We need a small AC servo motor for people who build packing machines, pick-and-place units and indexing tables. 400 W at 3000 rpm on our 200 V drive: 1.3 N m continuous, 3.8 N m peak, 5000 rpm top. The drive gives 2.6 A, or 7.8 A for short peaks. Rotor inertia has to stay under 0.35e-4 kg m2, because these axes start and stop all day. The drive wants 2,500 true cycles of feedback a turn (10,000 counts) over a two-wire serial line with 5 V, and must start without hunting for the rotor's position.

It bolts to the usual 60 mm face: pilot 50 h7 x 3 mm, four M4 on a 70 mm circle, screws put in from the motor's side. The shaft is 14 h6, 30 mm long, with a 5 mm key and an M5 end hole. Belts pull 245 N sideways at mid-shaft and couplings load it 98 N along its length; I want 10,000 hours of bearing life. Keep it under 110 mm behind the face, 48 mm from the axis to the top of the cable side (leads not counted), and 1.4 kg. Motors sit side by side on 66 mm centres. It needs at least 150 mm of free lead for power and for feedback, ending in 4-way and 6-way Mini Universal MATE-N-LOK plugs. Fitters will carry it by those leads, so a tug mustn't reach the joints. IP65 except at the shaft and plugs. Winding rise within class B, 80 K, in 40 °C air on a 250 mm aluminium plate.

We'll sell 100,000 a year, and it has to leave the factory for under 60 euros. We're an ordinary motor works: our own presses, winding, machining and moulding, with outside firms for castings, forgings, extrusions, sheet metal, powder metal, rubber, springs, plating and electronics.

# The design

## What the belt does to the shaft

400 W at 314 rad/s is 1.27 N m, so 1.3 N m is the continuous case and 3.8 N m the peak. The belt acts 15 mm ahead of the mounting face. With bearing centres 7 and 71.75 mm behind the face, the front bearing carries 245 × 86.75 / 64.75 = 328 N and the rear one 83 N. Bending peaks at the front bearing: 245 × 22 = 5,390 N mm, or 16 N/mm² in a 15 mm shaft. Tripled for steps and keyways that is 49, against a fatigue strength of about 250 in C45, and peak torque adds 7 in shear in the 14 mm end; the bearings and the air gap decide the sizes.

## Torque inside a 60 mm square

The case leaves a 55 mm bore. A 31 mm stator bore and a 44 mm stack need a shear stress of 1.3 / (2π × 0.0155² × 0.044) = 20 kPa in the gap, which suits a motor without a fan.

| Choice | Taken | Alternative | Why it loses |
|---|---|---|---|
| Rotor | 30 mm across, 46 long | 36 across, 32 long, same D²L | Inertia grows 1.44 times, to about 0.40e-4 |
| Stator | 12 separate teeth | One-piece ring | Only 1.5 mm between the shoes, too little for a winding needle |
| Case | Extruded body between two castings | One cast can | 1.5° draft over 66 mm takes 1.7 mm of a 2.5 mm wall |
| Bearing that locates the shaft | Rear | Front | 77 mm to the disc × (23 − 12)e-6, aluminium less steel, × 80 K shifts the gap 0.07 mm |
| Front bearing | 6002 | Thin-section 6802, about 2 kN | (2000/328)³ million turns is 1,300 h |
| Feedback | Optical disc on the motor's shaft | Complete encoder with its own bearings | Pays for a second housing and bearings, against the price aim |

A magnetic chip would be cheaper still, but it interpolates one cycle a turn. The brief asks for 2,500 true ones.

## Copper, iron and heat

Each tooth carries 54 turns of 0.53 mm wire, with four coils in series a phase. Resistance is 216 × 0.115 m × 0.0175 / 0.221 mm² = 2.0 ohms cold, about 2.7 hot. I estimate 0.54 N m per ampere warm, so rated torque and the drag of 11 W of iron loss take about 2.5 A, which loses 3 × 2.5² × 2.7 = 51 W in the copper. At 5000 rpm the back-EMF is 0.54 × 524 / √3 = 163 V, which leaves room for the winding's drop.

The teeth close into a ring, and the body is shrunk over it. Interference is 0.09 mm cold; 80 K takes away 0.048. With the bore at the top of H7, 0.012 mm remains. Taking the stator as rigid, that is 1.4 N/mm² of pressure, and at 0.1 friction 0.1 × 1.4 × 7,600 mm² × 0.0275 m = 29 N m. That leaves out the ring's own tolerance: 0.012 mm undersize would lose the grip when hot, so its diameter has to be held closer, or the interference raised, before release. Epoxy fills both coil ends and carries heat to the body.

## Magnets that stay put

Two rows of eight magnets sit on sintered yokes. Twelve teeth and eight poles cog 24 times a turn, so the rows stand 7.5° apart, half a period. At 5000 rpm a 3.9 g magnet pulls 0.0039 × 0.0135 × 524² = 14 N on 212 mm² of adhesive. Glass tape backs up the bond and leaves 0.3 mm of running gap. The belt bends the shaft about 3 µm between the bearings.

## Holding a disc 0.25 mm from its detector

The rear bearing's snap ring and a retainer plate clamp it with 0.25 mm of nip. The front bearing slides against a 44 N wave washer, and an O-ring stops it creeping. A shim of 0.1 to 0.5 mm under the encoder hub sets the optical gap. Three commutation tracks tell the drive where the poles are at switch-on.

## Screws from behind, water kept out

The case's corners are cut back 20 mm from the centre planes. That leaves 3.8 mm around each M4 centre, and a socket head needs 3.5. O-rings seal both spigots with 20% squeeze. The cover and lead block are drawn down onto 0.8 mm feet, which squeeze their 1 mm gaskets by 20%.

## Leads that get pulled

A two-ear ring crimped on each jacket is trapped, between two walls of the lead block and between the cover's hump and its clamp. The earth core has a loop of slack, so it strains last. The feedback cores have about 80 mm of service loop, so they plug in with the cover off.

## Pieces and processes at 100,000 a year

| Pieces | Material | Process | What it asks of the shape |
|---|---|---|---|
| Front flange, rear bracket | Aluminium A380 | Die cast, fits turned | 1.5° outside, 3° on cores |
| Body | Aluminium 6063-T6 | Extruded, sawn, bored | One constant section |
| Laminations, 1,056 a motor | M400-50A | Progressive die | Half-sheared interlocks |
| Bearing retainer, phase tabs | Steel DC01; brass C260 | Stamped | Flat |
| Shaft | Steel C45 | Turned, milled, ground | Steps fall both ways from one collar |
| Rotor yokes | Sintered steel | Pressed, sintered, reamed | Straight along the axis |
| Encoder hub | Aluminium 6061-T6 | Turned | Round |
| Encoder base | PPS-GF40 | Moulded | Draft, even walls |
| Caps, hoops, terminal and emitter holders, cover, clamp, lead block | PBT-GF30 V0 | Moulded | Draft; one slide in the cover |
| Liners; separators, labels | PET | Hot creased; die cut | Developable |
| Gaskets; grommets | NBR | Die cut; moulded | Flat; no undercuts |
| Connection ring, two encoder boards | FR4 | Circuit boards | |

Bought: bearings, magnets, wire, resin, glass disc, detector, emitter, processor, line driver, keys, springs, O-rings, screws, plugs and crimp rings.

## Order of assembly, and service

Wind the teeth, close the ring, solder the connection ring and shrink the body on. Fit the terminal holder, solder the leads and close the lead block; every hole in the wall is then shut, and the ends can be potted. The bracket follows, then the rotor from the front, its stub held by a mandrel. Direct current holds the rotor on a pole while a hollow pin spanner turns the hub to the index.

The encoder can be reached by taking off the cover. The potted stator can't be repaired, and loosening the hub screw loses the phasing.

## Check against the brief

- **Continuous 1.3 N m, 3000 rpm:** 2.5 of 2.6 A by estimate; to be tested.
- **Peak 3.8 N m:** I estimate 3.9 at 7.8 A, since saturation lowers the torque per ampere there. A thin margin; to be tested.
- **5000 rpm on 200 V:** 163 V back-EMF, about 185 V with drops; to be tested.
- **Inertia:** met. A solid 30 × 46 mm cylinder at 7.5 g/cm³ gives 0.27e-4; about 0.29e-4 with the rest, under the 0.35e-4 allowed.
- **Feedback:** 2,500 lines, 10,000 counts and commutation tracks are provided. On the encoder board a processor counts them, and an RS-485 driver sends them over the two wires, all on 5 V. To be tested, once the detector's pin numbers are checked against its data sheet and the processor is programmed for the drive's serial format.
- **Mounting face and shaft end:** met, with a 49.99 × 3 mm pilot, four 4.5 mm holes on 70 mm, and a 13.994 × 30 mm shaft with 5 mm key and M5 hole. The 14 h6 runs back past the mounting face, to a step 1 mm behind it. A 15 mm step ahead of the face, to stop pulleys short of the pilot, would take the last 4.5 mm of the 30, and its shoulder would be only 0.5 mm wide, so a large bore chamfer would miss it. Pulleys therefore have to be clamped clear of the pilot, since nothing stops them there.
- **Side load and 10,000 h:** met for rolling fatigue at 3000 rpm, not at a constant 5000. Front (5600/328)³ gives 27,600 h; rear, at 0.56 × 83 + 1.6 × 142 = 274 N, (4600/274)³ gives 26,000 h; about 14,000 h together. At a constant 5000 that falls to 8,400 h; the buyer has yet to say how fast the axes run on average, and above 4,200 rpm they need larger bearings or a lighter belt pull. Grease life when hot is to be tested.
- **98 N along the shaft:** pushing in is met, as the rear bearing's life above includes it (98 + 44 = 142 N). Pulling out exceeds the 44 N preload, so the rear bearing's play narrows the optical gap; to be tested.
- **Length, height, spacing:** met at 98.5 of 110 mm, 43 of 48 mm, and 60.1 mm wide over the label on 66 mm centres. The feedback lead arches to about 52 mm above the axis where it crosses the lead block.
- **Mass:** met, about 1.2 kg of 1.4 before the two cables, whose 13 cm³ would add only 0.12 kg even as solid copper. A steel body would add 0.28 kg and miss.
- **Leads:** met, about 190 and 220 mm of jacket outside the motor for the 150 asked, with the plugs asked for. Pull strength is to be tested.
- **IP65:** to be tested.
- **80 K rise:** I estimate 75 K, with no temperature sensor to catch an overload. Before release the drive must therefore be set to trip on current and time, and to remember the load through a restart; this may cut long runs of peaks short. The trip's limit is taken from this winding's heating, which has yet to be measured. The encoder runs near 100 °C, so its processor and driver are 125 °C types, and the board's other parts need to be too. To be tested.
- **60 euros:** not costed; prices of the bought parts and our own shop times have to be added up before release. The extruded body, two identical yokes, stamped and moulded parts and an encoder without its own bearings serve it.

design.py (build123d, millimetres) builds the pieces and their assembly, and ends with product, the parts list, where each made piece names the folder of its shop programs. Its other words: bodies: what moves as one, the first standing still; joins: how the copies of a body hold; joints: a tree, each at 0 in the pose drawn; cables: drawn only; order: each copy with the way it comes from, and how far; show: about six seconds of the product at work; stands: false if it is held, hung or bolted down; mounted: what a wall, door or bench holds; in_place: wound, tied or threaded where it sits; carries: the load of its use; yearly: how many are made in a year; spec: the ratings, loads, sizes and flows of such a product; drives: what moves each axis; tools: tool points with their payload. Part 1 of 3:

FILE: design.py
"""AC servo motor, 400 W at 3000 rpm on 200 V: 60 mm flange, 12 teeth, 8 poles, optical encoder of 2500 lines."""

from math import atan2, cos, degrees, hypot, radians, sin, sqrt, tan

from build123d import *


# Pieces on the axis are built with +Z toward the encoder and +Y toward the leads; Z_ sizes count from the mounting face.

# Mounting face: 60 mm servo flange, pilot 50 h7, four M4 on PCD 70
SIDE, LENGTH = 60, 98.5
FLANGE_T, FLANGE_CORNER = 6.5, 4
BOLT_CIRCLE, BOLT_HOLE = 70, 4.5
PILOT_D, PILOT_H, PILOT_FIT = 50, 3, 0.01
DISH_D, DISH_DEPTH, SHAFT_HOLE = 30, 3.5, 18
CASE_SCREW, POCKET_W, POCKET_DEPTH = (26.3, 16.7), 6.4, 3.5
CAST_DRAFT, CORE_DRAFT, MOULD_DRAFT = 1.5, 3, 0.7
LEAD_IN = 0.4

# Threads: pitch, tap drill, clearance hole
METRIC = {2.5: (0.45, 2.05, 2.9), 3: (0.5, 2.5, 3.4), 5: (0.8, 4.2, 5.5)}
TAPPING_D, TAPPING_PILOT, TAPPING_CLEAR = 2.2, 1.8, 2.5

# Body
BODY_L, RELIEF_AT, RELIEF_R, EDGE_R = 66, 20, 7, 2.5
BORE = 55  # H7
SHOULDER_D, SHOULDER_L, SHOULDER_RAMP, UNDERCUT = 54.3, 1.5, 1.5, 0.3  # the stator stops here
CASE_THREAD, CASE_DRILL = 9, 11
WINDOW_L, WINDOW_W = 18.6, 3.4  # shut by the terminal holder
Z_CLOCK_PIN, CLOCK_PIN_D, CLOCK_PIN_L, CLOCK_PIN_AT, KNURL = 56, 2, 3, 27.15, 0.04  # runs in a back groove of the stator
EARTH_X, Z_EARTH, LUG_T, LUG_TURN = -10.5, 64.5, 0.8, -6

# Spigots of flange and bracket, each with an O-ring 53 x 1
SPIGOT_D, SPIGOT_L, SPIGOT_BORE = BORE - 0.02, 3, 49.6
GROOVE_D, GROOVE_AT, GROOVE_W, ORING_BORE, ORING_CORD = 53.4, 0.4, 1.3, 53, 1

# Bearings 6002 and 6000 NR: bore, outside, width, outside of the inner ring
FRONT_BEARING, REAR_BEARING = (15, 32, 9, 20.4), (10, 26, 8, 15.1)
BALL_R, RACE_DEPTH = 2.4, 0.6
SNAP_AT, SNAP_T, SNAP_D, SNAP_BORE, SNAP_GAP = 1.3, 0.8, 28.7, 24.5, 3  # the rear bearing's groove and snap ring, ISO 464
Z_SEAT_FLOOR, Z_CORED_FLOOR, WAVE_GAP, Z_BOSS_END, FRONT_BOSS_D = 1.5, 2.5, 1, 11, 38
Z_CREEP_GROOVE, CREEP_GROOVE_D = 6.4, 33.7  # an O-ring 32 x 1 keeps the sliding bearing from creeping in its seat
WAVE_D, WAVE_BORE, WAVE_T, WAVE_SQUEEZE = 31.5, 26, 0.4, 0.7
RIBS, RIB_T, Z_RIB_TOP = 6, 2.4, 8.5

# Rear bracket
BRACKET_T, WEB_T, RECESS_D, RECESS_DEPTH = 4.5, 4, 48, 1.5
REGISTER_D, REGISTER_H = 51, 2
REAR_BOSS_D, REAR_BOSS_L, SNAP_ROOM_D = 30, 4, 30.6
NIP = 0.25  # the bearing stands so far above the floor, and the retainer is drawn down over it
RETAINER_SIDE, RETAINER_CORNER, RETAINER_T, RETAINER_HOLE, RETAINER_PITCH = 32, 3.5, 1.2, 22, 25

# Shaft: end 14 h6 x 30 with a keyway 5 P9 for a key to DIN 6885, and an M5 end hole
SHAFT_D, SHAFT_OUT, Z_STEP, SHAFT_FIT = 14, 30, 1, 0.006  # the step up to the front bearing lies behind the mounting face
KEY_W, KEY_L, KEYWAY_L, KEYWAY_DEPTH, KEY_TIGHT, KEY_ANGLE = 5, 22.5, 25, 3, 0.02, 7
END_THREAD, END_DRILL = 10, 13
COLLAR_D, NECK_D, STUB_D, STUB_L, STUB_THREAD, STUB_DRILL = 19, 13, 8, 6, 6.5, 8.5
JOURNAL_TIGHT, YOKE_TIGHT, STUB_FIT = 0.006, 0.035, 0.01
YOKE_KEY_W, YOKE_KEY_L, YOKE_KEY_SUNK, YOKE_KEYWAY_DEPTH, YOKE_KEY_PLAY = 3, 40, 1.8, 1.4, 0.04  # DIN 6885 A

# Stator: 12 teeth of 88 interlocked laminations
TEETH, LAMINATIONS, LAMINATION_T, Z_STACK = 12, 88, 0.5, 17
STATOR_D, STATOR_BORE = BORE + 0.09, 31  # shrink fit in the body, still 0.04 tight at 100 C
STATOR_TURN = 7.5  # brings the gaps between the coil pins under the phase tabs
TOOTH_W, SLOT_TOP, SLOT_FLOOR, SHOE_W, SHOE_SLOPE, SLOT_R = 4.3, 16.6, 24.3, 6.6, 20, 0.4
TONGUE, BACK_GROOVE_W, BACK_GROOVE_DEPTH = 0.5, 2.2, 0.5
PEG_AT, PEG_HOLE, PEG_D, PEG_SQUARE, PEG_L = 25.9, 1.1, 1.18, 0.9, 2.5
HOOP_D, HOOP_BORE, HOOP_T = 53.9, 50.8, 2
LOCKS_AT, LOCK_D, LOCK_H = (18.5, 22.3), 1.5, 0.25
LINER_T, LINER_OUT, LINER_LIP, LINER_PLAY = 0.25, 1.5, 0.45, 0.01  # it stands out of both ends of the stack
SEPARATOR_T, SEPARATOR_IN, SEPARATOR_END, SEPARATOR_OUT, SEPARATOR_PLAY = 0.25, 16.2, 25.1, 4.5, 0.04
# Six layers of wire, 0.6 at most over the enamel, hold 12 + 11 + 12 + 10 + 7 + 3 = 55 turns; the last stops short, 1.5 from the liner's edge
COIL_IN, COIL_OUT, WIRE_D, TURNS = SLOT_TOP + LINER_T, SLOT_FLOOR - LINER_T, 0.53, 54
COIL_BUILD, YOKE_BUILD, LAYER_SHORT = 3.3, 2.7, 1.2
CROWN_R = 0.8
CROWN_H = LINER_OUT + CROWN_R
CAP_IN, CAP_IN_H, CAP_OUT, CAP_OUT_W, CAP_H, CAP_PLAY = 15.55, 4.5, 25.3, 9, 6, 0.02
PIN_AT, PIN_PITCH, PIN_D, PIN_L, PIN_SUNK, PIN_SLOT_W, PIN_STEP, PIN_POST_D = 25.2, 6.4, 0.86, 6, 2.6, 2.2, 4, 2
PIN_SQUARE, PIN_HOLE = 0.64, 0.8
RING_D, RING_BORE, RING_T, RING_PIN_HOLE = 53.6, 32.6, 1, 1
RESIN_OVER_RING, RESIN_OVER_CAP, RESIN_CONE = 1.2, 0.45, (17, 21.8)

# Phase tabs: from the connection ring, through the body's wall, up into the lead block
TAB_X, TAB_PITCH, TAB_T, TAB_FOOT, TAB_LAP = 3.2, 6.5, 0.5, 19.5, 3.6
TAB_LEG_W, TAB_HEAD_W, TAB_NECK_AT, TAB_EYE = 1.4, 2.8, 30.8, 1.2
PLUG_IN, PLUG_TIGHT, BRIM, BRIM_H = 2.4, 0.04, 0.3, 2.5

# Rotor: two rows of 8 magnets, half a cogging period out of line
POLES, ROW_L, SKEW = 8, 23, 7.5
YOKE_FLATS, YOKE_BORE, MAGNET_W, MAGNET_D, WRAP_T = 24.6, 16, 9.2, 30, 0.2
MAGNET_PLAY, YOKE_RIB_H = 0.1, 0.5
PUTTY_D, PUTTY_H, PUTTY_AT = 2.4, 1.2, 11

# Encoder
OPTICAL_GAP, SHIM_D, SHIM_T = 0.25, 14, 0.3  # the shim is chosen from 0.1 to 0.5 to give this gap
HUB_D, HUB_FLANGE_D, HUB_FLANGE_T, HUB_SEAT_H, HUB_BORE_L = 13, 20, 1.2, 1.6, 6
SPANNER_PITCH, SPANNER_D, SPANNER_DEPTH = 9.8, 1.6, 2.2
DISC_D, DISC_BORE, DISC_T, DISC_PLAY = 33, 14, 1, 0.2  # the pattern is centred on the hub's bore under a microscope before the glue sets
TRACK_R, TRACK_W, TRACK_PITCH, LINE_L = 14.5, 0.35, 0.45, 1.2
BASE_D, BASE_WALL, DECK_H, DECK_T, DECK_HOLE = 47.6, 1.6, 6, 1.8, 17
CRUSH_RIBS, CRUSH_RIB_R, CRUSH_RIB_H, CRUSH_TIGHT = 6, 0.6, 2.6, 0.1
BASE_SCREW_AT, WELL_D, WELL_WALL = 20, 5.4, 1.1
POST_AT, POST_ANGLES, POST_D, POST_H, POST_PILOT_L = 19.6, (30, 150, 210, 330), 4.8, 9.8, 7
HOLDER_D, HOLDER_H, HOLDER_WALL, BRIDGE_W, BRIDGE_T, TUBE_D, TUBE_L = 47.4, POST_H - 0.3, 1.2, 10, 1.5, 7, 4.5
LED_D, LED_CAN_L, LED_RIM_D, LED_RIM_T, LED_PITCH, LED_HOLE = 4.7, 4.6, 5.4, 0.4, 2.54, 0.7  # TO-46
LED_STANDOFF = 0.4  # keeps the metal can off the board's pads and tracks
LENS_D, LENS_H = 4, 1
DETECTOR_BOARD_T, DETECTOR_BOARD_R, DETECTOR_BOARD_W, DETECTOR_BOARD_EDGE = 1, 22.2, 26, 10.5
DETECTOR_SCREWS = ((10, -17), (-10, -17))
DETECTOR_DOWELS, DOWEL_HOLE, DOWEL_PLAY = ((10.8, -12.6), (-10.8, -12.6)), 1.6, 0.06
CHIP_W, CHIP_T, RETICLE_W, RETICLE_T = 5, 0.9, 3.6, 0.3
HEADER_AT, HEADER_PITCH, HEADER_HOLE, HEADER_PIN, HEADER_ENTRY = 19.85, 1.27, 0.65, 0.4, 3
STACKER_W, STACKER_L, STACKER_H = 5.5, 3, 4.4
BOARD_D, BOARD_T, BOARD_HOLE = 47, 1.2, 13
PROCESSOR_AT, DRIVER_AT = (12, 0), (-8, 12)  # on the board's rear, under the cores' loop and beside it
SOCKET_AT, SOCKET_W, SOCKET_L, SOCKET_H, SOCKET_PITCH, SOCKET_PLUG_OUT = (-13.5, -1), 8, 4.2, 3.4, 1.25, 1
Z_LOOP = 95.4  # the cores lie in a service loop between board and cover

# Encoder cover, with the hump that lets the encoder lead out
GASKET_T, GASKET_GAP = 1, 0.8  # cover and lead block are screwed down onto feet as high as the gap
COVER_FOOT_D, BLOCK_FOOT_D, FOOT_PLAY = 4.7, 5.2, 0.15
WALL, COVER_EDGE, NOTCH_W, NOTCH_H, NOTCH_WALL = 2, 1, 6.8, 4.2, 1.4
NOTCH_CORE, NOTCH_CORE_D = (25.9, 16), 4.8
COVER_SCREW, COVER_BORE, COVER_BOSS_D, COVER_SEAT = (25.4, -15.4), 5.2, 8.2, 3.2
HUMP_W, HUMP_SLOPE, HUMP_REAR, HUMP_TOP = 26, 45, 35.5, 39.5
Z_OUTLET, OUTLET_Y = 88, 34.7
CLAMP_W, CLAMP_H, CLAMP_T, CLAMP_SCREW_PITCH, CLAMP_PILOT_L = HUMP_W - 0.4, 12.8, 3, 20.4, 7.5
HOLLOW_W, HOLLOW_H, CORE_HOLE, CORE_HOLE_L = 15, 6, 5.8, 9.4  # inside the hump
GLAND_W, GLAND_H, GLAND_T, GLAND_RECESS = 17, 10.6, 1.5, 1.15

# Lead block
Z_BLOCK, BLOCK_W, BLOCK_L, BLOCK_TOP, BLOCK_SKIRT = 44, 33, 33, 43, 5.2
ROOF_W, ROOF_L, BLOCK_SCREW_X, Z_BLOCK_SCREW, BLOCK_SEAT = 28, 25.5, 12.5, 56, 4.7
POWER_Y, GROMMET_D, GROMMET_NOSE = 35.5, 9.6, 3
GROMMET_RIM_W, GROMMET_RIM_T, CROSS_WALL_T, SQUEEZE = 12.6, 1.5, 1.5, 0.35
Z_SEAL_WALL, SEAL_WASHER_D, WASHER_T = 71.4, 6, 0.5  # the block seals on the body, ahead of the bracket's seam

# Leads; the plugs are AMP Mini Universal MATE-N-LOK
POWER_LEAD_D, ENCODER_LEAD_D, POWER_CORE_D, SIGNAL_CORE_D = 6.6, 6.2, 1.8, 1
CRIMP_L, CRIMP_T, CRIMP_BITE, CRIMP_PLAY, EARS_W, EARS_T, GROMMET_TIGHT = 3, 0.6, 0.5, 0.25, 13, 2, 0.3
PLUG_PITCH, PLUG_L, PLUG_BODY_L, PLUG_WALL, SILO_W = 4.2, 23.7, 14.2, 0.7, 3.7
CONTACT_AT, CONTACT_NECK = 5, (12, 14)
POWER_BUNDLE_D, ENCODER_BUNDLE_D, SLEEVE_WALL = 4.5, 3.7, 0.45
POWER_WAY = [(4.5, 24, 67), (9, 5, 69.5), (12.5, -14, 68.5), (14, -32.5, 63), (14, -49.5, 54), (11, -63.5, 44.5), (4.5, -76, 31.5), (-9, -79.5, 21.5), (-18.5, -77.5, 18.5)]
ENCODER_WAY = [(1.5, 77, 76.5), (5, 63, 79), (11, 34, 75.5), (16, 14, 72), (25, -18, 63.5), (31, -46, 51), (28.5, -64.5, 35), (19.5, -72.5, 23.5)]
POWER_SLEEVE = [(-28, -73, 18), (-43, -62, 18), (-48, -56, 18.5)]
ENCODER_SLEEVE = [(7.5, -75.5, 16), (-15.5, -79, 7.5), (-31, -78, 3)]
POWER_PLUG_POSE, ENCODER_PLUG_POSE = ((-48, -13.5, 5.9), 210, 5, 12), ((-46.5, -68, 7.5), 181, -4, -17)

LABEL_T, RATING_W, RATING_H, RATING_Y, Z_RATING = 0.1, 19, 24, -0.5, 88
WARNING_W, WARNING_Y, Z_WARNING = 15.5, -2, 41

# Stations along the axis
STACK = LAMINATIONS * LAMINATION_T
Z_STACK_END = Z_STACK + STACK
Z_STACK_MID = Z_STACK + STACK / 2
Z_ROTOR, Z_ROTOR_END = Z_STACK_MID - ROW_L, Z_STACK_MID + ROW_L
LINER_L = STACK + 2 * LINER_OUT
Z_RING = Z_STACK_END + CAP_H
Z_WINDOW = Z_RING + RING_T + TAB_T / 2
Z_FRONT_BEARING = Z_SEAT_FLOOR + WAVE_GAP
Z_COLLAR = Z_FRONT_BEARING + FRONT_BEARING[2]
Z_BRACKET = FLANGE_T + BODY_L
Z_FLOOR = Z_BRACKET + BRACKET_T - RECESS_DEPTH
Z_RETAINER = Z_FLOOR + NIP
Z_REAR_BEARING = Z_RETAINER - REAR_BEARING[2]
Z_SNAP = Z_RETAINER - SNAP_AT - SNAP_T
Z_SHAFT_END = Z_FLOOR + STUB_L
Z_DECK = Z_FLOOR + DECK_H
Z_DETECTOR = Z_DECK + DETECTOR_BOARD_T
Z_HUB, Z_DISC = Z_RETAINER + SHIM_T, Z_DETECTOR + CHIP_T + OPTICAL_GAP
HUB_SEAT_AT = Z_DISC - Z_HUB
HUB_L = HUB_SEAT_AT + HUB_SEAT_H
Z_BOARD = Z_DECK + POST_H
Z_COVER = Z_BRACKET + BRACKET_T + GASKET_GAP
COVER_L = LENGTH - Z_COVER
BLOCK_H = BLOCK_TOP - SIDE / 2 - GASKET_GAP
POWER_H = POWER_Y - SIDE / 2 - GASKET_GAP
BLOCK_SCREW_Y, SEAL_WALL_Y = (z - Z_BLOCK - BLOCK_L / 2 for z in (Z_BLOCK_SCREW, Z_SEAL_WALL))
Z_CRIMP = Z_BLOCK + WALL + GROMMET_RIM_T + 0.3 + CROSS_WALL_T + CRIMP_PLAY
HALF_TOOTH = 180 / TEETH

LOW = (Align.CENTER, Align.CENTER, Align.MIN)
HIGH = (Align.CENTER, Align.CENTER, Align.MAX)


def polar(r, angle):
    return r * cos(radians(angle)), r * sin(radians(angle))


def pinwheel(x, y):
    """A point and its three quarter turns about the axis."""
    return [(x, y), (-y, x), (-x, -y), (y, -x)]


def grid(pitch_x, pitch_y, count_x, count_y):
    return [((i - (count_x - 1) / 2) * pitch_x, (j - (count_y - 1) / 2) * pitch_y) for i in range(count_x) for j in range(count_y)]


CASE_SCREWS, COVER_SCREWS = pinwheel(*CASE_SCREW), pinwheel(*COVER_SCREW)
BOLT_HOLES = pinwheel(*polar(BOLT_CIRCLE / 2, 45))
RETAINER_SCREWS = pinwheel(RETAINER_PITCH / 2, RETAINER_PITCH / 2)
BASE_SCREWS = [(BASE_SCREW_AT, 0), (-BASE_SCREW_AT, 0)]
POSTS = [polar(POST_AT, a) for a in POST_ANGLES]
COIL_PINS = [(PIN_AT, y) for _, y in grid(0, PIN_PITCH, 1, 2)]
TABS = [x for x, _ in grid(TAB_PITCH, 0, 3, 1)]
PHASE_PADS = [(-TAB_X - x, TAB_FOOT + TAB_LAP / 2) for x in TABS]
SPANNER_HOLES = grid(SPANNER_PITCH, 0, 2, 1)
CLOCK_PIN = Rot(0, 0, STATOR_TURN) * Pos(0, CLOCK_PIN_AT, Z_CLOCK_PIN) * Rot(-90, 0, 0)
HEADER_PINS = grid(HEADER_PITCH, HEADER_PITCH, 4, 2)
BLOCK_SCREWS = [(BLOCK_SCREW_X, BLOCK_SCREW_Y), (-BLOCK_SCREW_X, BLOCK_SCREW_Y)]
CLAMP_SCREWS = grid(CLAMP_SCREW_PITCH, 0, 2, 1)
TOP_HOLES = [(BLOCK_SCREW_X, Z_BLOCK_SCREW), (-BLOCK_SCREW_X, Z_BLOCK_SCREW), (-EARTH_X, Z_EARTH)]
BODY_TOP = Plane((0, SIDE / 2, 0), x_dir=(-1, 0, 0), z_dir=(0, 1, 0))
OUTLET = Plane((0, OUTLET_Y, Z_OUTLET - Z_COVER), x_dir=(-1, 0, 0), z_dir=(0, cos(radians(HUMP_SLOPE)), -sin(radians(HUMP_SLOPE))))


def turned(outline):
    """A solid of revolution about Z from (radius, z) corners."""
    with BuildPart() as solid:
        with BuildSketch(Plane.XZ):
            Polygon(*outline, align=None)
        revolve(axis=Axis.Z)
    return solid.part


def drilled_hole(d, depth):
    """A blind hole into -Z, with the drill's point."""
    return turned([(0, 0), (d / 2, 0), (d / 2, -depth), (0, -depth - 0.3 * d)])


def blind_thread(d, thread_depth, drill_depth, point=140):
    """A tapped hole into -Z, with a countersunk mouth and the drill's point."""
    r, core, mouth = d / 2, METRIC[d][1] / 2, 0.3
    tip = drill_depth + core / tan(radians(point / 2))
    return turned([(0, 0), (r + mouth, 0), (r, -mouth), (r, -thread_depth), (core, -thread_depth), (core, -drill_depth), (0, -tip)])


def case_section():
    """The square with relieved corners that body, bracket and cover share."""
    with BuildSketch() as section:
        Rectangle(SIDE, SIDE)
        with GridLocations(SIDE, SIDE, 2, 2):
            Rectangle(SIDE - 2 * RELIEF_AT, SIDE - 2 * RELIEF_AT, mode=Mode.SUBTRACT)
        fillet(section.vertices().group_by(SortBy.DISTANCE)[0], RELIEF_R)
        fillet([v for v in section.vertices() if abs(hypot(v.X, v.Y) - hypot(SIDE / 2, RELIEF_AT)) < 0.01], EDGE_R)
    return section.sketch


def drafted_case(length, angle, stock=0):
    """The case's section, narrowing toward +Z; stock lengthens it at both ends."""
    with BuildPart() as solid:
        with BuildSketch(Plane.XY.offset(-stock)):
            add(case_section())
        extrude(amount=length + 2 * stock)
        draft(solid.faces().filter_by(lambda f: abs(f.normal_at().Z) < 0.1), Plane.XY, angle)
    return solid.part


def open_slots(centres, width, run=12, lean=0):
    """Round-ended slots that run from each centre out through the nearest side, leaning toward the nearest corner."""
    with BuildSketch() as slots:
        for x, y in centres:
            way = 90 * round(degrees(atan2(y, x)) / 90) + lean
            dx, dy = polar(run / 2, way)
            with Locations((x + dx, y + dy)):
                SlotCenterToCenter(run, width, rotation=way)
    return slots.sketch


def spigot_outline(z, way):
    """From the joint face at z out along the spigot, over its O-ring groove, to its end."""
    r, root = SPIGOT_D / 2, GROOVE_D / 2
    steps = [(r, 0), (r, GROOVE_AT), (root, GROOVE_AT), (root, GROOVE_AT + GROOVE_W), (r, GROOVE_AT + GROOVE_W), (r, SPIGOT_L - LEAD_IN), (r - LEAD_IN, SPIGOT_L)]
    return [(radius, z + way * along) for radius, along in steps]


# ---------------------------------------------------------------- case

def make_front_flange(stock=0):
    """With stock: without pockets and holes, and so much thicker on both faces of its square."""
    lean, seat, pilot = tan(radians(CORE_DRAFT)), FRONT_BEARING[1] / 2, (PILOT_D - PILOT_FIT) / 2
    spigot_end = FLANGE_T + SPIGOT_L
    with BuildPart() as flange:
        with BuildSketch(Plane.XY.offset(FLANGE_T + stock)):
            RectangleRounded(SIDE, SIDE, FLANGE_CORNER)
        extrude(amount=-FLANGE_T - 2 * stock, taper=CAST_DRAFT)
        add(turned([(0, -PILOT_H), (pilot - LEAD_IN, -PILOT_H), (pilot, LEAD_IN - PILOT_H), (pilot, 0), (0, 0)]))
        add(turned([(0, FLANGE_T), *spigot_outline(FLANGE_T, 1), (0, spigot_end)]))
        # Cored ring between spigot and bearing boss, crossed by ribs
        add(turned([(0, Z_CORED_FLOOR), (SPIGOT_BORE / 2 - lean * (spigot_end - Z_CORED_FLOOR), Z_CORED_FLOOR), (SPIGOT_BORE / 2, spigot_end), (0, spigot_end)]), mode=Mode.SUBTRACT)
        with BuildSketch(Plane.XY.offset(Z_CORED_FLOOR)):
            Circle(FRONT_BOSS_D / 2 + lean * (Z_BOSS_END - Z_CORED_FLOOR))
        extrude(amount=Z_BOSS_END - Z_CORED_FLOOR, taper=CORE_DRAFT)
        fillet([e for e in flange.edges().filter_by(GeomType.CIRCLE) if abs(e.center().Z - Z_CORED_FLOOR) < 0.01], 1)
        with BuildSketch(Plane.XY.offset(Z_CORED_FLOOR)):
            with PolarLocations((FRONT_BOSS_D + SPIGOT_BORE) / 4, RIBS):
                Rectangle((SPIGOT_BORE - FRONT_BOSS_D) / 2 + 2, RIB_T)
        extrude(amount=Z_RIB_TOP - Z_CORED_FLOOR, taper=CORE_DRAFT)
        # Dished recess, shaft hole and bearing seat 32 H7
        add(turned([(0, -PILOT_H), (DISH_D / 2, -PILOT_H), (SHAFT_HOLE / 2, DISH_DEPTH - PILOT_H), (SHAFT_HOLE / 2, Z_SEAT_FLOOR), (seat, Z_SEAT_FLOOR),
                    (seat, Z_BOSS_END - LEAD_IN), (seat + LEAD_IN, Z_BOSS_END), (0, Z_BOSS_END)]), mode=Mode.SUBTRACT)
        if not stock:
            with Locations((0, 0, Z_CREEP_GROOVE)):
                Cylinder(CREEP_GROOVE_D / 2, GROOVE_W, align=LOW, mode=Mode.SUBTRACT)
            extrude(open_slots(CASE_SCREWS, POCKET_W), POCKET_DEPTH, mode=Mode.SUBTRACT)
            with Locations(*CASE_SCREWS):
                Hole(METRIC[3][2] / 2)
            with Locations(*BOLT_HOLES):
                Hole(BOLT_HOLE / 2)
    return flange.part


def body_bore():
    """(radius, z) from the front end to the rear end of the body."""
    r, stop = BORE / 2, Z_STACK_END - FLANGE_T
    return [(r + LEAD_IN, 0), (r, LEAD_IN), (r, stop - 2), (r + UNDERCUT, stop - 1), (r + UNDERCUT, stop), (SHOULDER_D / 2, stop),
            (SHOULDER_D / 2, stop + SHOULDER_L), (r, stop + SHOULDER_L + SHOULDER_RAMP), (r, BODY_L - LEAD_IN), (r + LEAD_IN, BODY_L)]


def make_body():
    with BuildPart() as body:
        extrude(case_section(), BODY_L)
        add(turned([(0, 0), *body_bore(), (0, BODY_L)]), mode=Mode.SUBTRACT)
        thread = blind_thread(3, CASE_THREAD, CASE_DRILL)
        with Locations(*[Location((x, y, 0), (180, 0, 0)) for x, y in CASE_SCREWS], *[Location((x, y, BODY_L)) for x, y in CASE_SCREWS]):
            add(thread, mode=Mode.SUBTRACT)
        # Under the lead block: its two threads, the earth thread, the window and the clocking pin's hole
        with BuildSketch(BODY_TOP):
            with Locations(*[(-x, z - FLANGE_T) for x, z in TOP_HOLES]):
                Circle(3 / 2)
            with Locations((TAB_X, Z_WINDOW - FLANGE_T)):
                SlotOverall(WINDOW_L, WINDOW_W)
        extrude(amount=-SIDE / 4, mode=Mode.SUBTRACT)
        with Locations(Pos(0, 0, -FLANGE_T) * CLOCK_PIN):
            Cylinder(CLOCK_PIN_D / 2, 3 * CLOCK_PIN_L, mode=Mode.SUBTRACT)
    return body.part


def make_rear_bracket(stock=0):
    """With stock: undrilled, and so much thicker on both faces of its rim."""
    floor, seat, lean = BRACKET_T - RECESS_DEPTH, REAR_BEARING[1] / 2, tan(radians(CORE_DRAFT))
    web, step, rim = floor - WEB_T, Z_SNAP - Z_BRACKET, BRACKET_T + REGISTER_H
    boss_end = web - REAR_BOSS_L
    with BuildPart() as bracket:
        add(drafted_case(BRACKET_T, CAST_DRAFT, stock))
        # Spigot, web and bearing boss
        add(turned([(0, 0), *spigot_outline(0, -1), (SPIGOT_BORE / 2, -SPIGOT_L), (SPIGOT_BORE / 2 - lean * (SPIGOT_L + web), web),
                    (REAR_BOSS_D / 2 + lean * (web - boss_end), web), (REAR_BOSS_D / 2, boss_end), (0, boss_end)]))
        fillet([e for e in bracket.edges().filter_by(GeomType.CIRCLE) if abs(e.center().Z - web) < 0.01 and e.radius < SPIGOT_BORE / 2], 1)
        # Register for the cover, recess 48 H8 for the encoder base, step for the snap ring, bearing seat 26 H7
        add(turned([(0, BRACKET_T), (REGISTER_D / 2, BRACKET_T), (REGISTER_D / 2, rim - LEAD_IN), (REGISTER_D / 2 - LEAD_IN, rim), (0, rim)]))
        add(turned([(0, rim), (RECESS_D / 2 + LEAD_IN, rim), (RECESS_D / 2, rim - LEAD_IN), (RECESS_D / 2, floor), (SNAP_ROOM_D / 2, floor), (SNAP_ROOM_D / 2, step),
                    (seat, step), (seat, boss_end + LEAD_IN), (seat + LEAD_IN, boss_end), (0, boss_end)]), mode=Mode.SUBTRACT)
        if not stock:
            with Locations(*CASE_SCREWS):
                Hole(METRIC[3][2] / 2)
            with Locations(*COVER_SCREWS, *RETAINER_SCREWS, *BASE_SCREWS):
                Hole(2.5 / 2)
    return bracket.part


def make_bearing_retainer():
    with BuildPart() as retainer:
        with BuildSketch():
            RectangleRounded(RETAINER_SIDE, RETAINER_SIDE, RETAINER_CORNER)
            Circle(RETAINER_HOLE / 2, mode=Mode.SUBTRACT)
            with Locations(*RETAINER_SCREWS):
                Circle(METRIC[2.5][2] / 2, mode=Mode.SUBTRACT)
        extrude(amount=RETAINER_T)
    return retainer.part


def cover_room():
    """The inside of the cover, between its screw bosses."""
    depth = COVER_L - WALL
    with BuildSketch() as mouth:
        add(case_section())
        offset(amount=-WALL)
        with Locations(*COVER_SCREWS):
            Circle(COVER_BOSS_D / 2, mode=Mode.SUBTRACT)
        with Locations(*CASE_SCREWS):
            Circle(NOTCH_W / 2 + NOTCH_WALL, mode=Mode.SUBTRACT)
    with BuildPart() as room:
        extrude(mouth.faces().sort_by(SortBy.AREA)[-1], depth, dir=(0, 0, 1), taper=MOULD_DRAFT)
    return room.part


def cover_notches():
    """Room for the heads of the bracket's screws, and a blind core behind each."""
    with BuildPart() as notches:
        extrude(open_slots(CASE_SCREWS, NOTCH_W, lean=45), NOTCH_H, taper=MOULD_DRAFT)
        with BuildSketch():
            with Locations(*pinwheel(*NOTCH_CORE)):
                Circle(NOTCH_CORE_D / 2)
        extrude(amount=COVER_L - WALL, taper=MOULD_DRAFT)
    return notches.part


def on_slope(y):
    """(y, z) on the hump's sloping front."""
    return y, Z_OUTLET - Z_COVER + (y - OUTLET_Y) * tan(radians(90 - HUMP_SLOPE))


def hump_slice(profile, width):
    """A (y, z) profile across the hump, whose sides have draft."""
    with BuildPart() as slab:
        with BuildSketch():
            with Locations((0, OUTLET_Y)):
                Rectangle(width, SIDE / 3)
        extrude(amount=COVER_L, taper=MOULD_DRAFT)
        with BuildSketch(Plane.YZ):
            Polygon(*profile, align=None)
        extrude(amount=width, both=True, mode=Mode.INTERSECT)
    return slab.part


def hump_hollow():
    low, high, end = OUTLET_Y - HOLLOW_H / 2, OUTLET_Y + HOLLOW_H / 2, COVER_L - WALL
    return hump_slice([(low - 0.2, 0), (low + 0.1, end), (HUMP_REAR - 1, end), (high - 0.1, on_slope(high)[1] + 1), (high + 0.1, 0)], HOLLOW_W)


def core_hole():
    """The cores' way from the hump's hollow into the cover."""
    with BuildPart() as hole:
        with BuildSketch(Plane.XZ.offset(-OUTLET_Y)):
            with Locations((0, Z_OUTLET - Z_COVER)):
                SlotOverall(CORE_HOLE_L, CORE_HOLE)
        extrude(amount=OUTLET_Y - SIDE / 2 + WALL + 1, taper=MOULD_DRAFT)
    return hole.part


def make_encoder_cover(drilled=True):
    top, foot = SIDE / 2, SIDE / 2 - WALL / 2
    hump = hump_slice([(foot, 0), (top + 0.02, 0), on_slope(top + 0.12), on_slope(HUMP_TOP), (HUMP_REAR, COVER_L), (foot - 1, COVER_L)], HUMP_W)
    with BuildPart() as cover:
        add(drafted_case(COVER_L, MOULD_DRAFT))
        fillet(cover.edges().group_by(Axis.Z)[-1], COVER_EDGE)
        add(hump)
        add(cover_room(), mode=Mode.SUBTRACT)
        add(cover_notches(), mode=Mode.SUBTRACT)
        add(hump_hollow(), mode=Mode.SUBTRACT)
        add(core_hole(), mode=Mode.SUBTRACT)
        if drilled:  # the pilots of the clamp's screws are drilled instead of moulded
            with Locations(*[OUTLET.location * Pos(x, y) for x, y in CLAMP_SCREWS]):
                add(drilled_hole(TAPPING_PILOT, CLAMP_PILOT_L), mode=Mode.SUBTRACT)
        # Feet and deep counterbores for the cover's own screws
        with Locations(*COVER_SCREWS):
            Cylinder(COVER_FOOT_D / 2, GASKET_GAP, align=HIGH)
        lean = tan(radians(MOULD_DRAFT)) * (COVER_L - COVER_SEAT)
        clear, sunk = METRIC[2.5][2] / 2, COVER_BORE / 2
        bore = turned([(0, -GASKET_GAP), (clear, -GASKET_GAP), (clear - 0.05, COVER_SEAT), (sunk - lean / 2, COVER_SEAT), (sunk + lean / 2, COVER_L), (0, COVER_L)])
        with Locations(*COVER_SCREWS):
            add(bore, mode=Mode.SUBTRACT)
    return cover.part


def make_cover_gasket():
    with BuildPart() as gasket:
        with BuildSketch():
            add(case_section())
            Circle(REGISTER_D / 2 + 0.1, mode=Mode.SUBTRACT)
            add(open_slots(CASE_SCREWS, POCKET_W, lean=45), mode=Mode.SUBTRACT)
            with Locations(*COVER_SCREWS):
                Circle(COVER_FOOT_D / 2 + FOOT_PLAY, mode=Mode.SUBTRACT)
        extrude(amount=GASKET_T)
    return gasket.part


def make_lead_clamp():
    with BuildPart() as clamp:
        with BuildSketch():
            RectangleRounded(CLAMP_W, CLAMP_H, 0.6)
        extrude(amount=CLAMP_T, taper=2)
        with BuildSketch():  # the grommet's recess and its conical seat
            RectangleRounded(GLAND_W + 0.4, GLAND_H + 0.4, 1.2)
        extrude(amount=GLAND_RECESS, mode=Mode.SUBTRACT)
        Cone(ENCODER_LEAD_D / 2 + 1.5, ENCODER_LEAD_D / 2 + 0.9, CLAMP_T, align=LOW, mode=Mode.SUBTRACT)
        with Locations(*CLAMP_SCREWS):
            Hole(TAPPING_CLEAR / 2)
    return clamp.part


def make_encoder_grommet():
    """The clamp squeezes its flange onto the hump; behind the flange lie the ears of the lead's crimp ring."""
    r = ENCODER_LEAD_D / 2
    with BuildPart() as grommet:
        with BuildSketch():
            RectangleRounded(GLAND_W, GLAND_H, 1)
        extrude(amount=GLAND_T)
        Cone(r + 1.7, r + 0.8, 1.5 * CLAMP_T, align=LOW)
        Hole(r - GROMMET_TIGHT / 2)
    return grommet.part


def block_shell(wall):
    """The lead block's outside, or with a wall its inside: a skirt, and a roof that slopes in at the sides and the rear."""
    lean = tan(radians(CAST_DRAFT))
    front = lambda z: -BLOCK_L / 2 + lean * z + wall
    rows = [(0, BLOCK_W / 2 - wall, BLOCK_L / 2 - wall),
            (BLOCK_SKIRT - wall / 3, BLOCK_W / 2 - lean * BLOCK_SKIRT - wall, BLOCK_L / 2 - lean * BLOCK_SKIRT - wall),
            (BLOCK_H - wall, ROOF_W / 2 - 0.7 * wall, front(BLOCK_H) + ROOF_L - 1.4 * wall)]
    with BuildPart() as shell:
        for z, half, rear in rows:
            with BuildSketch(Plane.XY.offset(z)):
                Polygon((-half, front(z)), (half, front(z)), (half, rear), (-half, rear), align=None)
        loft(ruled=True)
    return shell.part


def arch(width, height):
    """A doorway: upright sides from y = 0, round about y = height."""
    with BuildSketch() as way:
        with BuildLine():
            foot = width / 2 + height * tan(radians(CAST_DRAFT))
            x, y = polar(width / 2, CAST_DRAFT)
            Polyline((-x, height + y), (-foot, 0), (foot, 0), (x, height + y))
            ThreePointArc((x, height + y), (0, height + width / 2), (-x, height + y))
        make_face()
    return way.sketch


def make_lead_block():
    """Stands on z = 0, with the lead leaving toward -y."""
    crimp, span = Z_CRIMP + CRIMP_L / 2 - Z_BLOCK - BLOCK_L / 2, CRIMP_L + 2 * CRIMP_PLAY + CROSS_WALL_T
    with BuildPart() as room:
        add(block_shell(WALL))
        with BuildSketch(Plane.XY.offset(BLOCK_H)):  # walls round the screw pockets, on both sides of the crimp ring and behind the tabs
            add(open_slots(BLOCK_SCREWS, POCKET_W + 2 * NOTCH_WALL + 0.4))
        extrude(amount=-BLOCK_H, taper=1, mode=Mode.SUBTRACT)
        with BuildSketch(Plane.XY.offset(BLOCK_H)):
            with Locations((0, crimp - span / 2), (0, crimp + span / 2), (0, SEAL_WALL_Y)):
                Rectangle(BLOCK_W, CROSS_WALL_T + 0.2)
        extrude(amount=-BLOCK_H, taper=MOULD_DRAFT, mode=Mode.SUBTRACT)
        with BuildSketch(Plane.XY.offset(BLOCK_H)):  # ribs over the ring's ears keep the lead from twisting
            with Locations((0, crimp)), GridLocations(EARS_W - CROSS_WALL_T, 0, 2, 1):
                Rectangle(CROSS_WALL_T, span)
        extrude(amount=POWER_H + EARS_T / 2 + CRIMP_PLAY - BLOCK_H, taper=MOULD_DRAFT, mode=Mode.SUBTRACT)
    with BuildPart() as block:
        add(block_shell(0))
        fillet([e for e in block.edges() if e.center().Z > BLOCK_SKIRT + 1 or 1 < e.center().Z < BLOCK_SKIRT - 1], 0.5)
        add(room.part, mode=Mode.SUBTRACT)
        with BuildSketch(Plane.XY.offset(BLOCK_H)):
            add(open_slots(BLOCK_SCREWS, POCKET_W))
        extrude(amount=BLOCK_SEAT - BLOCK_H, taper=1, mode=Mode.SUBTRACT)
        with Locations(*[(x, y, -GASKET_GAP) for x, y in BLOCK_SCREWS]):
            Cylinder(BLOCK_FOOT_D / 2, GASKET_GAP, align=LOW)
            Cone(METRIC[3][2] / 2 + 0.06, METRIC[3][2] / 2, GASKET_GAP + BLOCK_SEAT, align=LOW, mode=Mode.SUBTRACT)
        with BuildSketch(Plane.XZ.offset(BLOCK_L / 2)):
            add(arch(GROMMET_D, POWER_H))
        extrude(amount=-WALL - 0.6, mode=Mode.SUBTRACT)
        with BuildSketch(Plane.XZ.offset(-crimp)):
            add(arch(POWER_LEAD_D + 0.1, POWER_H))
        extrude(amount=span / 2 + CROSS_WALL_T, both=True, mode=Mode.SUBTRACT)
    return block.part


def make_block_gasket():
    """Open over the earth screw and the terminal holder, and between the screws' bosses."""
    boss, rear = POCKET_W / 2 + NOTCH_WALL, SEAL_WALL_Y - CROSS_WALL_T / 2 - 0.3
    openings = ((BLOCK_W - 2 * WALL - 0.6, BLOCK_SCREW_Y + boss), (2 * (BLOCK_SCREW_X - boss) - 0.6, BLOCK_SCREW_Y - boss))
    with BuildPart() as gasket:
        with BuildSketch():
            Rectangle(BLOCK_W, BLOCK_L)
            with Locations((0, rear)):
                for width, front in openings:
                    RectangleRounded(width, rear - front, 1, align=(Align.CENTER, Align.MAX), mode=Mode.SUBTRACT)
            with Locations(*BLOCK_SCREWS):
                Circle(BLOCK_FOOT_D / 2 + FOOT_PLAY, mode=Mode.SUBTRACT)
        extrude(amount=GASKET_T)
    return gasket.part


def make_power_grommet():
    """Its rim lies inside the block's front wall; +Z points out along the lead, and y = 0 rests on the gasket."""
    waist = WALL + 0.2
    with BuildPart() as grommet:
        with BuildSketch():
            RectangleRounded(GROMMET_RIM_W, BLOCK_H - WALL, 0.6, align=(Align.CENTER, Align.MIN))
        extrude(amount=-GROMMET_RIM_T)
        extrude(arch(GROMMET_D + 2 * SQUEEZE, POWER_H), waist, dir=(0, 0, 1))
        with Locations((0, POWER_H, waist)):
            Cone(GROMMET_D / 2, GROMMET_D / 2 - 0.4, GROMMET_NOSE, align=LOW)
            Hole((POWER_LEAD_D - GROMMET_TIGHT) / 2)
    return grommet.part


def make_rating_label():
    with BuildPart() as label:
        with BuildSketch():
            RectangleRounded(RATING_W, RATING_H, 0.5)
        extrude(amount=LABEL_T)
    return label.part


def make_warning_label():
    with BuildPart() as label:
        with BuildSketch() as sign:
            RegularPolygon(WARNING_W / sqrt(3), 3, rotation=90)
            fillet(sign.vertices(), 1)
        extrude(amount=LABEL_T)
    return label.part


# ---------------------------------------------------------------- stator

def lamination_outline():
    """One tooth along +X: a tongue on one side of its yoke, a groove on the other."""
    out, bore, flank, shoe = STATOR_D / 2, STATOR_BORE / 2, TOOTH_W / 2, SHOE_W / 2
    seam_in = SLOT_FLOOR / cos(radians(HALF_TOOTH))
    seam_mid = (out + seam_in) / 2
    bulge = degrees(TONGUE / seam_mid)
    shoe_back, shoe_face = SLOT_TOP - (shoe - flank) * tan(radians(SHOE_SLOPE)), sqrt(bore**2 - shoe**2)
    with BuildSketch() as tooth:
        with BuildLine():
            ThreePointArc(polar(out, -HALF_TOOTH), (out, 0), polar(out, HALF_TOOTH))
            Polyline(polar(out, HALF_TOOTH), polar(seam_mid, HALF_TOOTH + bulge), polar(seam_in, HALF_TOOTH),
                     (SLOT_FLOOR, flank), (SLOT_TOP, flank), (shoe_back, shoe), (shoe_face, shoe))
            ThreePointArc((shoe_face, shoe), (bore, 0), (shoe_face, -shoe))
            Polyline((shoe_face, -shoe), (shoe_back, -shoe), (SLOT_TOP, -flank), (SLOT_FLOOR, -flank),
                     polar(seam_in, -HALF_TOOTH), polar(seam_mid, bulge - HALF_TOOTH), polar(out, -HALF_TOOTH))
        make_face()
        fillet([v for v in tooth.vertices() if abs(abs(v.Y) - flank) < 0.01], SLOT_R)
        with Locations((out, 0)):
            Rectangle(2 * BACK_GROOVE_DEPTH, BACK_GROOVE_W, mode=Mode.SUBTRACT)
    return tooth.sketch


def make_tooth_lamination():
    with BuildPart() as lamination:
        extrude(lamination_outline(), LAMINATION_T, dir=(0, 0, 1))
        with Locations((PEG_AT, 0)):
            Hole(PEG_HOLE / 2)
        # Half-sheared interlocks: each peg is pressed into the pit of the next lamination
        with Locations(*[(x, 0, LAMINATION_T) for x in LOCKS_AT]):
            Cylinder(LOCK_D / 2, LOCK_H, align=LOW)
        with Locations(*[(x, 0, 0) for x in LOCKS_AT]):
            Cylinder(LOCK_D / 2 - 0.01, LOCK_H, align=LOW, mode=Mode.SUBTRACT)
    return lamination.part


def make_end_lamination():
    """The last of each stack: its interlocks are pierced right through, so that it doesn't lock to the next stack."""
    with BuildPart() as lamination:
        extrude(lamination_outline(), LAMINATION_T, dir=(0, 0, 1))
        with Locations((PEG_AT, 0)):
            Hole(PEG_HOLE / 2)
        with Locations(*[(x, 0) for x in LOCKS_AT]):
            Hole(LOCK_D / 2 - 0.01)
    return lamination.part


def slot_middle(x, short=0):
    """How far the slot's middle lies from the tooth's flank at x; short: a line that stays so far from it."""
    return x * tan(radians(HALF_TOOTH)) - short / cos(radians(HALF_TOOTH)) - TOOTH_W / 2


def liner_corners():
    """The liner's outside: a lip along the shoe, a back on the flank, and a leg along the yoke up to the phase separator."""
    depth, leg = SLOT_FLOOR - SLOT_TOP, slot_middle(COIL_OUT, SEPARATOR_T / 2 + LINER_PLAY)
    return [polar(leg, 90 + SHOE_SLOPE), (0, 0), (depth, 0), (depth, leg)]


def make_slot_liner():
    """Runs along y, with the shoe at x = 0."""
    with BuildPart() as liner:
        with BuildSketch(Plane.XZ):
            with BuildLine():
                FilletPolyline(*liner_corners(), radius=SLOT_R)
                offset(amount=LINER_T, side=Side.LEFT)
            make_face()
        extrude(amount=LINER_L / 2, both=True)
        split(bisect_by=Plane.YZ.offset(-LINER_LIP))  # the lip is trimmed past the shoe's tip
    return liner.part


def make_phase_separator():
    """Stands in the middle of a slot, between two phases and their coil ends."""
    with BuildPart() as separator:
        with BuildSketch():
            with Locations((SEPARATOR_IN, 0)):
                RectangleRounded(SEPARATOR_END - SEPARATOR_IN, STACK + 2 * SEPARATOR_OUT, 1, align=(Align.MIN, Align.CENTER))
        extrude(amount=SEPARATOR_T)
    return separator.part


def separator_places():
    """About the middle of the stack."""
    return [Rot(0, 0, (2 * k + 1) * HALF_TOOTH) * Pos(0, SEPARATOR_T / 2) * Rot(90, 0, 0) for k in range(TEETH)]


def tooth_cap():
    """Lies on the end of a tooth, with the motor's axis at its origin: a crown for the wire between two flanges.
    The liners' ends lap its sides, and two studs sit in the stack's interlocks."""
    flank, top, floor = TOOTH_W / 2 - CAP_PLAY, SLOT_TOP - CAP_PLAY, SLOT_FLOOR + CAP_PLAY
    shoe_back = top - (SHOE_W / 2 - flank) * tan(radians(SHOE_SLOPE))
    with BuildPart() as cap:
        with Locations(((top + floor) / 2, 0)):
            Box(floor - top + 0.6, 2 * flank - CAP_PLAY, CROWN_H, align=LOW)
        fillet(cap.edges().filter_by(Axis.X).group_by(Axis.Z)[-1], CROWN_R)
        with BuildSketch():
            Polygon((0, -SHOE_W / 2), (shoe_back, -SHOE_W / 2), (top, -flank), (top, flank), (shoe_back, SHOE_W / 2), (0, SHOE_W / 2), align=None)
            Circle(CAP_IN, mode=Mode.SUBTRACT)
        extrude(amount=CAP_IN_H, dir=(0, 0, 1), taper=MOULD_DRAFT)
        with BuildSketch():
            with Locations(((floor + CAP_OUT) / 2, 0)):
                Rectangle(CAP_OUT - floor, CAP_OUT_W)
            Circle(CAP_OUT + 0.05, mode=Mode.INTERSECT)
        extrude(amount=CAP_H, taper=MOULD_DRAFT)
        with Locations(*[(x, 0) for x in LOCKS_AT]):
            Cylinder(LOCK_D / 2 - 0.04, LOCK_H - 0.02, align=HIGH)
    return cap.part


def make_front_cap():
    return tooth_cap()


def make_rear_cap():
    """Two posts carry the coil's pins."""
    with BuildPart() as cap:
        add(tooth_cap())
        with BuildSketch():
            with Locations(*COIL_PINS):
                Circle(PIN_POST_D / 2)
            Rectangle(2 * SLOT_FLOOR + 0.2, CAP_OUT_W, mode=Mode.SUBTRACT)
        extrude(amount=PIN_STEP, taper=MOULD_DRAFT)
        with BuildSketch(Plane.XY.offset(PIN_STEP)):
            with Locations((PIN_AT, 0)):
                Rectangle(2 * PIN_POST_D, 2 * CAP_OUT_W)
                Rectangle(2 * PIN_POST_D, PIN_PITCH - PIN_SLOT_W, mode=Mode.SUBTRACT)
        extrude(amount=CAP_H, mode=Mode.SUBTRACT)
        with Locations(*[(x, y, PIN_STEP) for x, y in COIL_PINS]):
            Hole(PIN_HOLE / 2, PIN_SUNK)
    return cap.part


def make_stator_hoop():
    """Holds the twelve teeth together by a square peg in each, whose corners crush in the round hole; its notches clear the pins' posts."""
    with BuildPart() as peg:
        Cylinder(PEG_D / 2, PEG_L, align=HIGH)
        chamfer(peg.edges().group_by(Axis.Z)[0], 0.2)
        Box(PEG_SQUARE, PEG_SQUARE, PEG_L, align=HIGH, mode=Mode.INTERSECT)
    with BuildPart() as hoop:
        with BuildSketch():
            Circle(HOOP_D / 2)
            Circle(HOOP_BORE / 2, mode=Mode.SUBTRACT)
            with Locations(*[p for pair in coil_pin_places() for p in pair]):
                Circle(PIN_POST_D / 2 + 0.05, mode=Mode.SUBTRACT)
        extrude(amount=HOOP_T)
        with PolarLocations(PEG_AT, TEETH):
            add(peg.part)
    return hoop.part


def coil_outside(start, end):
    """The winding's outside between two radii: it grows outward along the phase separator until it has all its layers."""
    build = lambda x: slot_middle(x, SEPARATOR_T / 2 + SEPARATOR_PLAY) - LINER_T
    full = start + (COIL_BUILD - build(start)) / tan(radians(HALF_TOOTH))
    with BuildPart() as bundle:
        for x, layers in ((start, build(start)), (full, COIL_BUILD), (end - LAYER_SHORT, COIL_BUILD), (end, YOKE_BUILD)):
            with BuildSketch(Plane.YZ.offset(x)):
                RectangleRounded(TOOTH_W + 2 * (LINER_T + layers), STACK + 2 * (CROWN_H + layers), CROWN_R + layers)
        loft(ruled=True)
    return bundle.part


def make_coil():
    """The turns as one bundle about the middle of the stack; both ends are wrapped round the pins."""
    tails = [(x, y, STACK / 2 + PIN_STEP + WIRE_D) for x, y in COIL_PINS]
    with BuildPart() as coil:
        add(coil_outside(COIL_IN, COIL_OUT))
        with BuildSketch(Plane.YZ):
            RectangleRounded(TOOTH_W + 2 * LINER_T, STACK + 2 * CROWN_H, CROWN_R)
        extrude(amount=SIDE / 2, mode=Mode.SUBTRACT)
        chamfer(coil.faces().sort_by(Axis.X)[-1].inner_wires()[0].edges(), WIRE_D / 4)
        with Locations(*tails):
            Cylinder(WIRE_D / 2, PIN_AT - COIL_OUT + 1, rotation=(0, -90, 0), align=LOW)
            Cylinder(PIN_D / 2 + WIRE_D, 2 * WIRE_D)
            Cylinder(PIN_D / 2 + 0.02, 2 * WIRE_D, mode=Mode.SUBTRACT)
    return coil.part


def make_coil_pin():
    """Square wire, whose corners bite into the round hole."""
    with BuildPart() as pin:
        Cylinder(PIN_D / 2, PIN_L, align=LOW)
        chamfer(pin.edges().filter_by(GeomType.CIRCLE), 0.2)
        Box(PIN_SQUARE, PIN_SQUARE, PIN_L, align=LOW, mode=Mode.INTERSECT)
    return pin.part


def resin_ring(outline):
    """Resin round the coil ends, from the stack's end (z = 0) out to the body's bore; it is cast on a mandrel, under vacuum."""
    # It also fills the slots and the back grooves
    with BuildPart() as wound:
        with Locations((0, 0, -STACK / 2)):
            add(coil_outside(COIL_IN - 0.1, COIL_OUT + 0.1))
        for start, end, width, height in ((CAP_IN - 1, COIL_IN, SHOE_W, CAP_IN_H), (COIL_OUT, PIN_AT + PIN_POST_D / 2, CAP_OUT_W, CAP_H)):
            with Locations(((start + end) / 2, 0, -1)):
                Box(end - start + 0.1, width + 0.1, height + 1, align=LOW)
    with BuildPart() as resin:
        add(turned([(STATOR_BORE / 2, 0), (HOOP_BORE / 2, 0), (HOOP_BORE / 2, HOOP_T), (HOOP_D / 2, HOOP_T), *outline]))
        with BuildSketch():
            RegularPolygon(SLOT_FLOOR + 0.01, TEETH, major_radius=False, rotation=HALF_TOOTH)
        extrude(amount=LINER_OUT + 0.05, mode=Mode.SUBTRACT)
        with PolarLocations(0, TEETH):
            add(wound.part, mode=Mode.SUBTRACT)
        with Locations(*[Pos(0, 0, -STACK / 2) * place for place in separator_places()]):
            add(make_phase_separator(), mode=Mode.SUBTRACT)
    return resin.part

def make_front_potting():
    """Dished to clear the flange's boss, with a lead-in for the rotor."""
    r, low, high = STATOR_BORE / 2, CAP_IN_H + RESIN_OVER_CAP, CAP_H + RESIN_OVER_CAP
    return resin_ring([(HOOP_D / 2, 0), (BORE / 2, 0), (BORE / 2, high), (RESIN_CONE[1], high), (RESIN_CONE[0], low), (r + 2 * LEAD_IN, low), (r, low - LEAD_IN)])


def make_rear_potting():
    """Buries the connection ring, its pins and the feet of the tabs, and runs into the window up to the terminal holder."""
    ring_top = CAP_H + RING_T
    level, square = ring_top + RESIN_OVER_RING, Rot(0, 0, -STATOR_TURN)
    with BuildPart() as window:
        with BuildSketch(BODY_TOP.offset(-PLUG_IN)):
            with Locations((TAB_X, Z_WINDOW - Z_STACK_END)):
                SlotOverall(WINDOW_L, WINDOW_W)
        extrude(amount=-SIDE / 10)
        split(bisect_by=Plane.XY.offset(level), keep=Keep.BOTTOM)
        Cylinder(RING_D / 2 + 0.2, 2 * level, mode=Mode.SUBTRACT)
    with BuildPart() as resin:
        add(resin_ring([(HOOP_D / 2, 0), (SHOULDER_D / 2, 0), (SHOULDER_D / 2, SHOULDER_L), (BORE / 2, SHOULDER_L + SHOULDER_RAMP), (BORE / 2, level), (STATOR_BORE / 2, level)]))
        add(square * window.part)
        add(turned([(RING_BORE / 2, CAP_H), (RING_D / 2, CAP_H), (RING_D / 2, ring_top), (RING_BORE / 2, ring_top)]), mode=Mode.SUBTRACT)
        with Locations(*[(x, y, ring_top) for pair in coil_pin_places() for x, y in pair]):
            Cylinder(RING_PIN_HOLE / 2, PIN_STEP - PIN_SUNK + PIN_L - ring_top, align=LOW, mode=Mode.SUBTRACT)
        with Locations(*[square * Pos(x, TAB_FOOT, ring_top) for x, _ in PHASE_PADS]):
            Box(TAB_LEG_W, SIDE / 4, TAB_T, align=(Align.CENTER, Align.MIN, Align.MIN), mode=Mode.SUBTRACT)
    return resin.part


def coil_pin_places(turn=0):
    """For each tooth, the (x, y) of the pin where its coil starts and of the pin where it ends."""
    r, off = hypot(PIN_AT, PIN_PITCH / 2), degrees(atan2(PIN_PITCH / 2, PIN_AT))
    return [(polar(r, turn + 2 * HALF_TOOTH * k - off), polar(r, turn + 2 * HALF_TOOTH * k + off)) for k in range(TEETH)]


def make_connection_ring():
    with BuildPart() as ring:
        with BuildSketch():
            Circle(RING_D / 2)
            Circle(RING_BORE / 2, mode=Mode.SUBTRACT)
            with Locations(*[p for pair in coil_pin_places(STATOR_TURN) for p in pair]):
                Circle(RING_PIN_HOLE / 2, mode=Mode.SUBTRACT)
        extrude(amount=RING_T)
    return ring.part


def make_phase_tab(eye=True):
    """Its foot, at the origin, is soldered flat on the connection ring; a core of the lead is hooked through its eye and soldered."""
    neck, eye_at = TAB_NECK_AT - TAB_FOOT, POWER_Y - TAB_FOOT
    with BuildPart() as tab:
        with BuildSketch():
            RectangleRounded(TAB_LEG_W, eye_at, 0.4, align=(Align.CENTER, Align.MIN))
            with Locations((0, neck)):
                RectangleRounded(TAB_HEAD_W, eye_at - neck + TAB_HEAD_W / 2, 0.5, align=(Align.CENTER, Align.MIN))
            if eye:
                with Locations((0, eye_at)):
                    Circle(TAB_EYE / 2, mode=Mode.SUBTRACT)
        extrude(amount=TAB_T)
    return tab.part


def tab_places():
    """In the terminal holder."""
    return [Pos(x, TAB_T / 2, TAB_FOOT - SIDE / 2) * Rot(90, 0, 0) for x in TABS]


def make_terminal_holder():
    """Moulded round the three tabs. Its brim stands on the body at z = 0, and its plug shuts the window against the resin."""
    with BuildPart() as holder:
        with BuildSketch():
            SlotOverall(WINDOW_L + PLUG_TIGHT, WINDOW_W + PLUG_TIGHT)
        extrude(amount=-PLUG_IN)
        chamfer(holder.edges().group_by(Axis.Z)[0], LEAD_IN)
        with BuildSketch():
            SlotOverall(WINDOW_L + 2 * BRIM, WINDOW_W + 2 * BRIM)
        extrude(amount=BRIM_H, taper=2 * MOULD_DRAFT)
        with Locations(*tab_places()):
            add(make_phase_tab(), mode=Mode.SUBTRACT)
    return holder.part


def make_clocking_pin():
    with BuildPart() as pin:
        Cylinder((CLOCK_PIN_D + KNURL) / 2, CLOCK_PIN_L, align=LOW)
        chamfer(pin.edges().filter_by(GeomType.CIRCLE), 0.1)
    return pin.part


# ---------------------------------------------------------------- rotor

def shaft_steps():
    """(diameter, z where it ends), from the tip to the encoder's stub."""
    return [(SHAFT_D - SHAFT_FIT, Z_STEP), (FRONT_BEARING[0] + JOURNAL_TIGHT, Z_COLLAR), (COLLAR_D, Z_ROTOR), (YOKE_BORE + YOKE_TIGHT, Z_ROTOR_END),
            (NECK_D, Z_REAR_BEARING), (REAR_BEARING[0] + JOURNAL_TIGHT, Z_RETAINER - 0.3), (STUB_D - STUB_FIT, Z_SHAFT_END)]


def make_shaft():
    with BuildPart() as shaft:
        start = -SHAFT_OUT
        for d, end in shaft_steps():
            with Locations((0, 0, start)):
                Cylinder(d / 2, end - start, align=LOW)
            start = end
        for d, z in [(SHAFT_D, -SHAFT_OUT), (FRONT_BEARING[0], Z_STEP), *shaft_steps()[3:]]:
            chamfer([e for e in shaft.edges().filter_by(GeomType.CIRCLE) if abs(e.center().Z - z) < 0.01 and abs(2 * e.radius - d) < 0.1], LEAD_IN)
        with BuildSketch(Plane.XZ.offset(YOKE_BORE / 2 - YOKE_KEY_SUNK)):
            with Locations((0, Z_STACK_MID)):
                SlotOverall(YOKE_KEY_L, YOKE_KEY_W - KEY_TIGHT, rotation=90)
        extrude(amount=YOKE_KEY_W, mode=Mode.SUBTRACT)
        with BuildSketch(Plane.XZ.offset(SHAFT_D / 2 - KEYWAY_DEPTH)):
            with Locations((0, -SHAFT_OUT)):
                SlotOverall(2 * KEYWAY_L, KEY_W - KEY_TIGHT, rotation=90)
        extrude(amount=KEY_W, mode=Mode.SUBTRACT)
        with Locations(Location((0, 0, -SHAFT_OUT), (180, 0, 0))):
            add(blind_thread(5, END_THREAD, END_DRILL), mode=Mode.SUBTRACT)
        with Locations((0, 0, Z_SHAFT_END)):
            add(blind_thread(3, STUB_THREAD, STUB_DRILL), mode=Mode.SUBTRACT)
    return shaft.part


def make_key():
    with BuildPart() as key:
        Box(KEY_W, KEY_W, KEY_L, align=LOW)
        chamfer(key.edges().filter_by(Axis.Z), 0.25)
    return key.part


def make_yoke_key():
    with BuildPart() as key:
        with BuildSketch(Plane.XZ):
            SlotOverall(YOKE_KEY_L, YOKE_KEY_W, rotation=90)
        extrude(amount=YOKE_KEY_W)
    return key.part


def yoke_keyway():
    with BuildSketch() as keyway:
        RectangleRounded(YOKE_KEY_W + YOKE_KEY_PLAY, YOKE_BORE / 2 + YOKE_KEYWAY_DEPTH, 0.15, align=(Align.CENTER, Align.MAX))
    return keyway.sketch
